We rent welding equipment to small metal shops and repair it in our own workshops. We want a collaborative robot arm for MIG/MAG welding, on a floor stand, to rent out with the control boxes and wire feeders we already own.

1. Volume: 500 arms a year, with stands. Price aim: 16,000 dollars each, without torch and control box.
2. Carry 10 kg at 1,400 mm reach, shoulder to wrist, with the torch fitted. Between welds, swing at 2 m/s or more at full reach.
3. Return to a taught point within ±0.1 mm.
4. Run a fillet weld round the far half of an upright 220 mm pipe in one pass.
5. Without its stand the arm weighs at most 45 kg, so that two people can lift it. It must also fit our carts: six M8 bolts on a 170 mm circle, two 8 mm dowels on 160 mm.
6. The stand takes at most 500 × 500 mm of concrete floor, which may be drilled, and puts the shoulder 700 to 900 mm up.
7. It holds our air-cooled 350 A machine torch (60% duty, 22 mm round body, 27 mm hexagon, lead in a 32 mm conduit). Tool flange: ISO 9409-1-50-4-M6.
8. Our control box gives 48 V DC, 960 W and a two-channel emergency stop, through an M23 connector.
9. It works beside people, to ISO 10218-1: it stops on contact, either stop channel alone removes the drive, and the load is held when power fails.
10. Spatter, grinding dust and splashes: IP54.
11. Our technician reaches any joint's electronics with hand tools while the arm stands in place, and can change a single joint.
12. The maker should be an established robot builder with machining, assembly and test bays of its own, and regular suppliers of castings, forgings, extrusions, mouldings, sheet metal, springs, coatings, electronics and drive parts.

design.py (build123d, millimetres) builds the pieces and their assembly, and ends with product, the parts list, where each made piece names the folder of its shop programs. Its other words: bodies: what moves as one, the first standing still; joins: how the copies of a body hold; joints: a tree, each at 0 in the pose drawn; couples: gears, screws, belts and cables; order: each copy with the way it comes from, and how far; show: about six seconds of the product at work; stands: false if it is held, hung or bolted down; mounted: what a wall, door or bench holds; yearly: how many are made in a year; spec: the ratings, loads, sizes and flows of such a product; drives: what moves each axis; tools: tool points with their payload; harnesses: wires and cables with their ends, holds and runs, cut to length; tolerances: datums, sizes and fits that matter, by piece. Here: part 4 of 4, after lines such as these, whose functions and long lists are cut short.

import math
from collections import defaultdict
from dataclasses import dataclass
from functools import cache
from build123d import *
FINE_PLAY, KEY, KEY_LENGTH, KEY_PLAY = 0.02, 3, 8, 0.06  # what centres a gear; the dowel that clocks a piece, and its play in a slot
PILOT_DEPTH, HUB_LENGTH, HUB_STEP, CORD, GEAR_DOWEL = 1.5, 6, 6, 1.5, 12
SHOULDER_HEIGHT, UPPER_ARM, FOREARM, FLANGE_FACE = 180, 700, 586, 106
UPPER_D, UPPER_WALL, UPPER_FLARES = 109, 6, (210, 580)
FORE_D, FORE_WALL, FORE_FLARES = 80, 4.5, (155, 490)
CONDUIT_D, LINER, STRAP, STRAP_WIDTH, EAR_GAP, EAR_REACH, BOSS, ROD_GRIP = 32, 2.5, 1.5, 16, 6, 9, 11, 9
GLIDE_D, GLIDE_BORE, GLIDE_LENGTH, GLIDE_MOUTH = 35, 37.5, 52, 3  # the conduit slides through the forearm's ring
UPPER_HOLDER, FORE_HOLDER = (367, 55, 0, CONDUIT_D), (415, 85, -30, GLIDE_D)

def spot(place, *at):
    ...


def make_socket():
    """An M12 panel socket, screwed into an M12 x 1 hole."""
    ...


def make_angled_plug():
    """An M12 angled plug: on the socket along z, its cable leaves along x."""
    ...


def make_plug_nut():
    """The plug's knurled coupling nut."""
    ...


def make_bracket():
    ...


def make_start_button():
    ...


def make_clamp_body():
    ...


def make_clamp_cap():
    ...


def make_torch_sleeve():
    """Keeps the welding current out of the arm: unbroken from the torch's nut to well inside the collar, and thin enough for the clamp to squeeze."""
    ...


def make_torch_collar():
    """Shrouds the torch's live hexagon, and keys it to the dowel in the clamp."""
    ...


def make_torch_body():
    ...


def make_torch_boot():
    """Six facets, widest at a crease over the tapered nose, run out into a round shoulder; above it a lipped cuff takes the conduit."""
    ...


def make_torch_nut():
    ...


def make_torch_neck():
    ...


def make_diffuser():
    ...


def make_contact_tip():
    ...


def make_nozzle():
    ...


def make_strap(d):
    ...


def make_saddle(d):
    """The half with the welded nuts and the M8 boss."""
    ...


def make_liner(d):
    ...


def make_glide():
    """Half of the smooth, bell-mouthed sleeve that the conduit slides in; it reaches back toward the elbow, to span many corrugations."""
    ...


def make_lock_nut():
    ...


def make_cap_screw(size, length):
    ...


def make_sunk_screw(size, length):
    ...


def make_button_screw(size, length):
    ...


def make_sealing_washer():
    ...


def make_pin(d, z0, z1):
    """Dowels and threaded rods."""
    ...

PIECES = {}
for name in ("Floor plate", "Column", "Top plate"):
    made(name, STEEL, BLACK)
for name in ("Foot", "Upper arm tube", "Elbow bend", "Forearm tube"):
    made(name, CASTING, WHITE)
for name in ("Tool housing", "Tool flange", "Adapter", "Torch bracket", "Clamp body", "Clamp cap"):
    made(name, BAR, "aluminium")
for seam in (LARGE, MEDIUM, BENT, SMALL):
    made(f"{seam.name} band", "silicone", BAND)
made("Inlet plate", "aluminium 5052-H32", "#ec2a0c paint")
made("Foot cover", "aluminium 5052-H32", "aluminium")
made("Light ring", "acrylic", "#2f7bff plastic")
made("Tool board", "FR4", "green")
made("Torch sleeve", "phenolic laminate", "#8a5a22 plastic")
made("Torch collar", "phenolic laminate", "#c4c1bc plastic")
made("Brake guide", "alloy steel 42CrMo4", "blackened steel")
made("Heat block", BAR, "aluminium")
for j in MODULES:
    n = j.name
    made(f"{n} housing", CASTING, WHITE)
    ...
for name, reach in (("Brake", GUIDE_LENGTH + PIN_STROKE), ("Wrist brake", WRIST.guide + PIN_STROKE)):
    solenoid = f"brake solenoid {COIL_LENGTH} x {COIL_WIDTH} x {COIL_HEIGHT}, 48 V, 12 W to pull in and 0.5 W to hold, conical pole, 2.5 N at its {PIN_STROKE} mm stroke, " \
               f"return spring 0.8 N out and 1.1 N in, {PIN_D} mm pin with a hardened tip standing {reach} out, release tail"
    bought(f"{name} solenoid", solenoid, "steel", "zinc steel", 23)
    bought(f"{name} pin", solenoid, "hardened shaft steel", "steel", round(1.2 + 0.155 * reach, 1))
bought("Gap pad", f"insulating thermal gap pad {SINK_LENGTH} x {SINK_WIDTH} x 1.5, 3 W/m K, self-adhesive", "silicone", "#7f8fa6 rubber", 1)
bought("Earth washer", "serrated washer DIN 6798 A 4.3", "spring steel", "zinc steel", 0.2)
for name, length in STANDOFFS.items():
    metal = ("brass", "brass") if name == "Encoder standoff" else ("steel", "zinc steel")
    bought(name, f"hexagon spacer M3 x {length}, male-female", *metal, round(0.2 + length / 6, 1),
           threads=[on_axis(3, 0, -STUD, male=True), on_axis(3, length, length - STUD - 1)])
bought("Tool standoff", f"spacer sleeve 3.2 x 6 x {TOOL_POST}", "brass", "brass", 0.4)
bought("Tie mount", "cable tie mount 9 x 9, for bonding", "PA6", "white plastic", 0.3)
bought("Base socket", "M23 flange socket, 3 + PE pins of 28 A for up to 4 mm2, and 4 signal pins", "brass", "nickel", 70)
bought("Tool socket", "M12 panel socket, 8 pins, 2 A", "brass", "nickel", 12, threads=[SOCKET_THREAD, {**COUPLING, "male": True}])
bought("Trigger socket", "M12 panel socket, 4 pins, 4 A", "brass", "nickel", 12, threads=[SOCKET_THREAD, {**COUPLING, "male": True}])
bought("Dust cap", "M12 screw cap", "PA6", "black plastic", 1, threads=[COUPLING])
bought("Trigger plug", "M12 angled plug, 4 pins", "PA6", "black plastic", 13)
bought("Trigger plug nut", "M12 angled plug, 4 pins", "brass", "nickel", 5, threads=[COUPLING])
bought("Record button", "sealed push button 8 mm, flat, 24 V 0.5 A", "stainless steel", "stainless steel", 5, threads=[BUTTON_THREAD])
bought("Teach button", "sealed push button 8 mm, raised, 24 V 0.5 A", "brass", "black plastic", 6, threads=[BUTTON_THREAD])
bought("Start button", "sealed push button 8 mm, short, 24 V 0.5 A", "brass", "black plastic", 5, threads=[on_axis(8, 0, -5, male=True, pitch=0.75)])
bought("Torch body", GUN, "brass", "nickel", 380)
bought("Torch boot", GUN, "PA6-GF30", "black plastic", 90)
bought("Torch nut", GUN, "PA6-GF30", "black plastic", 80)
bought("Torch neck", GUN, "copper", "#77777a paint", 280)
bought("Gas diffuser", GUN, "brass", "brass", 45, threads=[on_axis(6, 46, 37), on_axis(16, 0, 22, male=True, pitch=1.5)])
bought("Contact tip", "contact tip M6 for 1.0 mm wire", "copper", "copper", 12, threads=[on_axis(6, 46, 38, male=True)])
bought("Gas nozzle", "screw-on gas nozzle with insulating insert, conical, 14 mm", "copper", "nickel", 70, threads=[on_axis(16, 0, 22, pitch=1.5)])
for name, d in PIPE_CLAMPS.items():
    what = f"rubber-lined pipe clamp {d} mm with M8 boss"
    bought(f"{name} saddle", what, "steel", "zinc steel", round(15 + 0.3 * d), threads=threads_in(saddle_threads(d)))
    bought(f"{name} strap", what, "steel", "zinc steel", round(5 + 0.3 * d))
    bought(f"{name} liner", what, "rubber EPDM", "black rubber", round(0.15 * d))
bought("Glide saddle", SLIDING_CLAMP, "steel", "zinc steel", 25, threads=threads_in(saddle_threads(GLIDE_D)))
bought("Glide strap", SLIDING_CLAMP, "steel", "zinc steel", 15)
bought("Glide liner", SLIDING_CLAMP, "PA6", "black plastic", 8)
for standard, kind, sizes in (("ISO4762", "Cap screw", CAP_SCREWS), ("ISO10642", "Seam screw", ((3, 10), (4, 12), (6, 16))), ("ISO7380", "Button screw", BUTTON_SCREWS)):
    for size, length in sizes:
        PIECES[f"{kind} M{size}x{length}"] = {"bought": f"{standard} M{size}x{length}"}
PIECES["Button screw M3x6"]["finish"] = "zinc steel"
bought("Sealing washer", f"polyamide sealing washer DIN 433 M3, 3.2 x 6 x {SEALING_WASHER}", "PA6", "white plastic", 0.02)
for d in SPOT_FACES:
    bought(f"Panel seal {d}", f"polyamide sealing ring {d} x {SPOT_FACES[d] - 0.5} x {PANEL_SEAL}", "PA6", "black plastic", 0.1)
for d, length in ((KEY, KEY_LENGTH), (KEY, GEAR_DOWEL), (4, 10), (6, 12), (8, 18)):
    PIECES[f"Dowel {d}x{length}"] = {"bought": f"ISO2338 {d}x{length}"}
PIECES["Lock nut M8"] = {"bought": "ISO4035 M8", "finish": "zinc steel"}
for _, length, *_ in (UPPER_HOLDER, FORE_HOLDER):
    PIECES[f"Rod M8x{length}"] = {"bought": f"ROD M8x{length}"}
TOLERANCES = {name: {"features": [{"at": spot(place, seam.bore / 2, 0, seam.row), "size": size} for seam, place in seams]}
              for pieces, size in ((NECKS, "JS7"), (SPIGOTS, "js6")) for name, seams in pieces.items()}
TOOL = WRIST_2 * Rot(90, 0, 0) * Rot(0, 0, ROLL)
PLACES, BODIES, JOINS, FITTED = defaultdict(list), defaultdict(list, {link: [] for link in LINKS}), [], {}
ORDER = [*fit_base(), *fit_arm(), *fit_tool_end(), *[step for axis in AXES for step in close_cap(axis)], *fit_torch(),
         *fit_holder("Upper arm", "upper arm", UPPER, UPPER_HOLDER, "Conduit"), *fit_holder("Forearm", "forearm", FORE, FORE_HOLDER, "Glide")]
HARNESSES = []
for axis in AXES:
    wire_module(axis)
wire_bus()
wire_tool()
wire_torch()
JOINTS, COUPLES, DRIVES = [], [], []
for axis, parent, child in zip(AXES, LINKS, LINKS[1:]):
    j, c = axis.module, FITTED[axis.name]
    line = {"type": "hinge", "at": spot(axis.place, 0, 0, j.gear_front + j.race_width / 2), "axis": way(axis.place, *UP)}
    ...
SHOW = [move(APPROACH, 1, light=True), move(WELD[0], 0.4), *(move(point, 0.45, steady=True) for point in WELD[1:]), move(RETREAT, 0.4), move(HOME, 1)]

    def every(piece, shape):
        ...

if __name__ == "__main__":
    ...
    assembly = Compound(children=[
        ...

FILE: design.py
        *every("Torch bracket", make_bracket()),  # Torch bracket
        *every("Start button", make_start_button()),  # Start button
        *every("Trigger socket", make_socket()),  # Trigger socket
        *every("Trigger plug", make_angled_plug()),  # Trigger plug
        *every("Trigger plug nut", make_plug_nut()),  # Trigger plug nut
        *every("Clamp body", make_clamp_body()),  # Clamp body
        *every("Clamp cap", make_clamp_cap()),  # Clamp cap
        *every("Torch sleeve", make_torch_sleeve()),  # Torch sleeve
        *every("Torch collar", make_torch_collar()),  # Torch collar
        *every("Torch body", make_torch_body()),  # Torch body
        *every("Torch boot", make_torch_boot()),  # Torch boot
        *every("Torch nut", make_torch_nut()),  # Torch nut
        *every("Torch neck", make_torch_neck()),  # Torch neck
        *every("Gas diffuser", make_diffuser()),  # Gas diffuser
        *every("Contact tip", make_contact_tip()),  # Contact tip
        *every("Gas nozzle", make_nozzle()),  # Gas nozzle
        *every("Upper arm saddle", make_saddle(UPPER_D)),  # Upper arm saddle
        *every("Upper arm strap", make_strap(UPPER_D)),  # Upper arm strap
        *every("Upper arm liner", make_liner(UPPER_D)),  # Upper arm liner
        *every("Forearm saddle", make_saddle(FORE_D)),  # Forearm saddle
        *every("Forearm strap", make_strap(FORE_D)),  # Forearm strap
        *every("Forearm liner", make_liner(FORE_D)),  # Forearm liner
        *every("Conduit saddle", make_saddle(CONDUIT_D)),  # Conduit saddle
        *every("Conduit strap", make_strap(CONDUIT_D)),  # Conduit strap
        *every("Conduit liner", make_liner(CONDUIT_D)),  # Conduit liner
        *every("Glide saddle", make_saddle(GLIDE_D)),  # Glide saddle
        *every("Glide strap", make_strap(GLIDE_D)),  # Glide strap
        *every("Glide liner", make_glide()),  # Glide liner
        *every("Lock nut M8", make_lock_nut()),  # Lock nut M8
        *every("Rod M8x55", make_pin(8, -UPPER_HOLDER[1], 0)),  # Rod M8x55
        *every("Rod M8x85", make_pin(8, -FORE_HOLDER[1], 0)),  # Rod M8x85
        *every("Dowel 3x8", make_pin(KEY, 0, KEY_LENGTH)),  # Dowel 3x8
        *every("Dowel 3x12", make_pin(KEY, 0, GEAR_DOWEL)),  # Dowel 3x12
        *every("Dowel 4x10", make_pin(4, 0, 10)),  # Dowel 4x10
        *every("Dowel 6x12", make_pin(6, 0, 12)),  # Dowel 6x12
        *every("Dowel 8x18", make_pin(8, 0, 18)),  # Dowel 8x18
        *every("Cap screw M3x6", make_cap_screw(3, 6)),  # Cap screw M3x6
        *every("Cap screw M3x12", make_cap_screw(3, 12)),  # Cap screw M3x12
        *every("Cap screw M3x20", make_cap_screw(3, 20)),  # Cap screw M3x20
        *every("Cap screw M4x10", make_cap_screw(4, 10)),  # Cap screw M4x10
        *every("Cap screw M4x16", make_cap_screw(4, 16)),  # Cap screw M4x16
        *every("Cap screw M5x12", make_cap_screw(5, 12)),  # Cap screw M5x12
        *every("Cap screw M5x20", make_cap_screw(5, 20)),  # Cap screw M5x20
        *every("Cap screw M5x45", make_cap_screw(5, 45)),  # Cap screw M5x45
        *every("Cap screw M6x16", make_cap_screw(6, 16)),  # Cap screw M6x16
        *every("Cap screw M6x60", make_cap_screw(6, 60)),  # Cap screw M6x60
        *every("Cap screw M8x16", make_cap_screw(8, 16)),  # Cap screw M8x16
        *every("Cap screw M8x20", make_cap_screw(8, 20)),  # Cap screw M8x20
        *every("Cap screw M10x20", make_cap_screw(10, 20)),  # Cap screw M10x20
        *every("Sealing washer", make_sealing_washer()),  # Sealing washer
        *every("Seam screw M3x10", make_sunk_screw(3, 10)),  # Seam screw M3x10
        *every("Seam screw M4x12", make_sunk_screw(4, 12)),  # Seam screw M4x12
        *every("Seam screw M6x16", make_sunk_screw(6, 16)),  # Seam screw M6x16
        *every("Button screw M3x6", make_button_screw(3, 6)),  # Button screw M3x6
        *every("Button screw M3x10", make_button_screw(3, 10)),  # Button screw M3x10
        *every("Button screw M6x16", make_button_screw(6, 16)),  # Button screw M6x16
    ])

product = {
    "name": "Collaborative MIG/MAG welding arm, six axes, 10 kg, 1400 mm",
    "yearly": 500,
    "pieces": PIECES,
    "tolerances": TOLERANCES,
    "bodies": dict(BODIES),
    "joins": JOINS,
    "joints": JOINTS,
    "couples": COUPLES,
    "drives": DRIVES,
    "tools": [{"on": "Tool flange-1", "at": spot(TOOL, 0, 0, FLANGE_FACE), "payload_kg": 10}],
    "harnesses": HARNESSES,
    "order": ORDER,
    "show": SHOW,
    "stands": False,
    "mounted": ["Floor plate-1"],
    # The arm weighs 40 kg; the pedestal's 42 kg and the 2.5 kg of torch and holders are estimates.
    "spec": {"grams": 84500, "volts": 48, "watts": 960, "ip": 54, "mates": [["Tool flange-1", "PCD 50"], ["Foot-1", "PCD 170"]]},
}
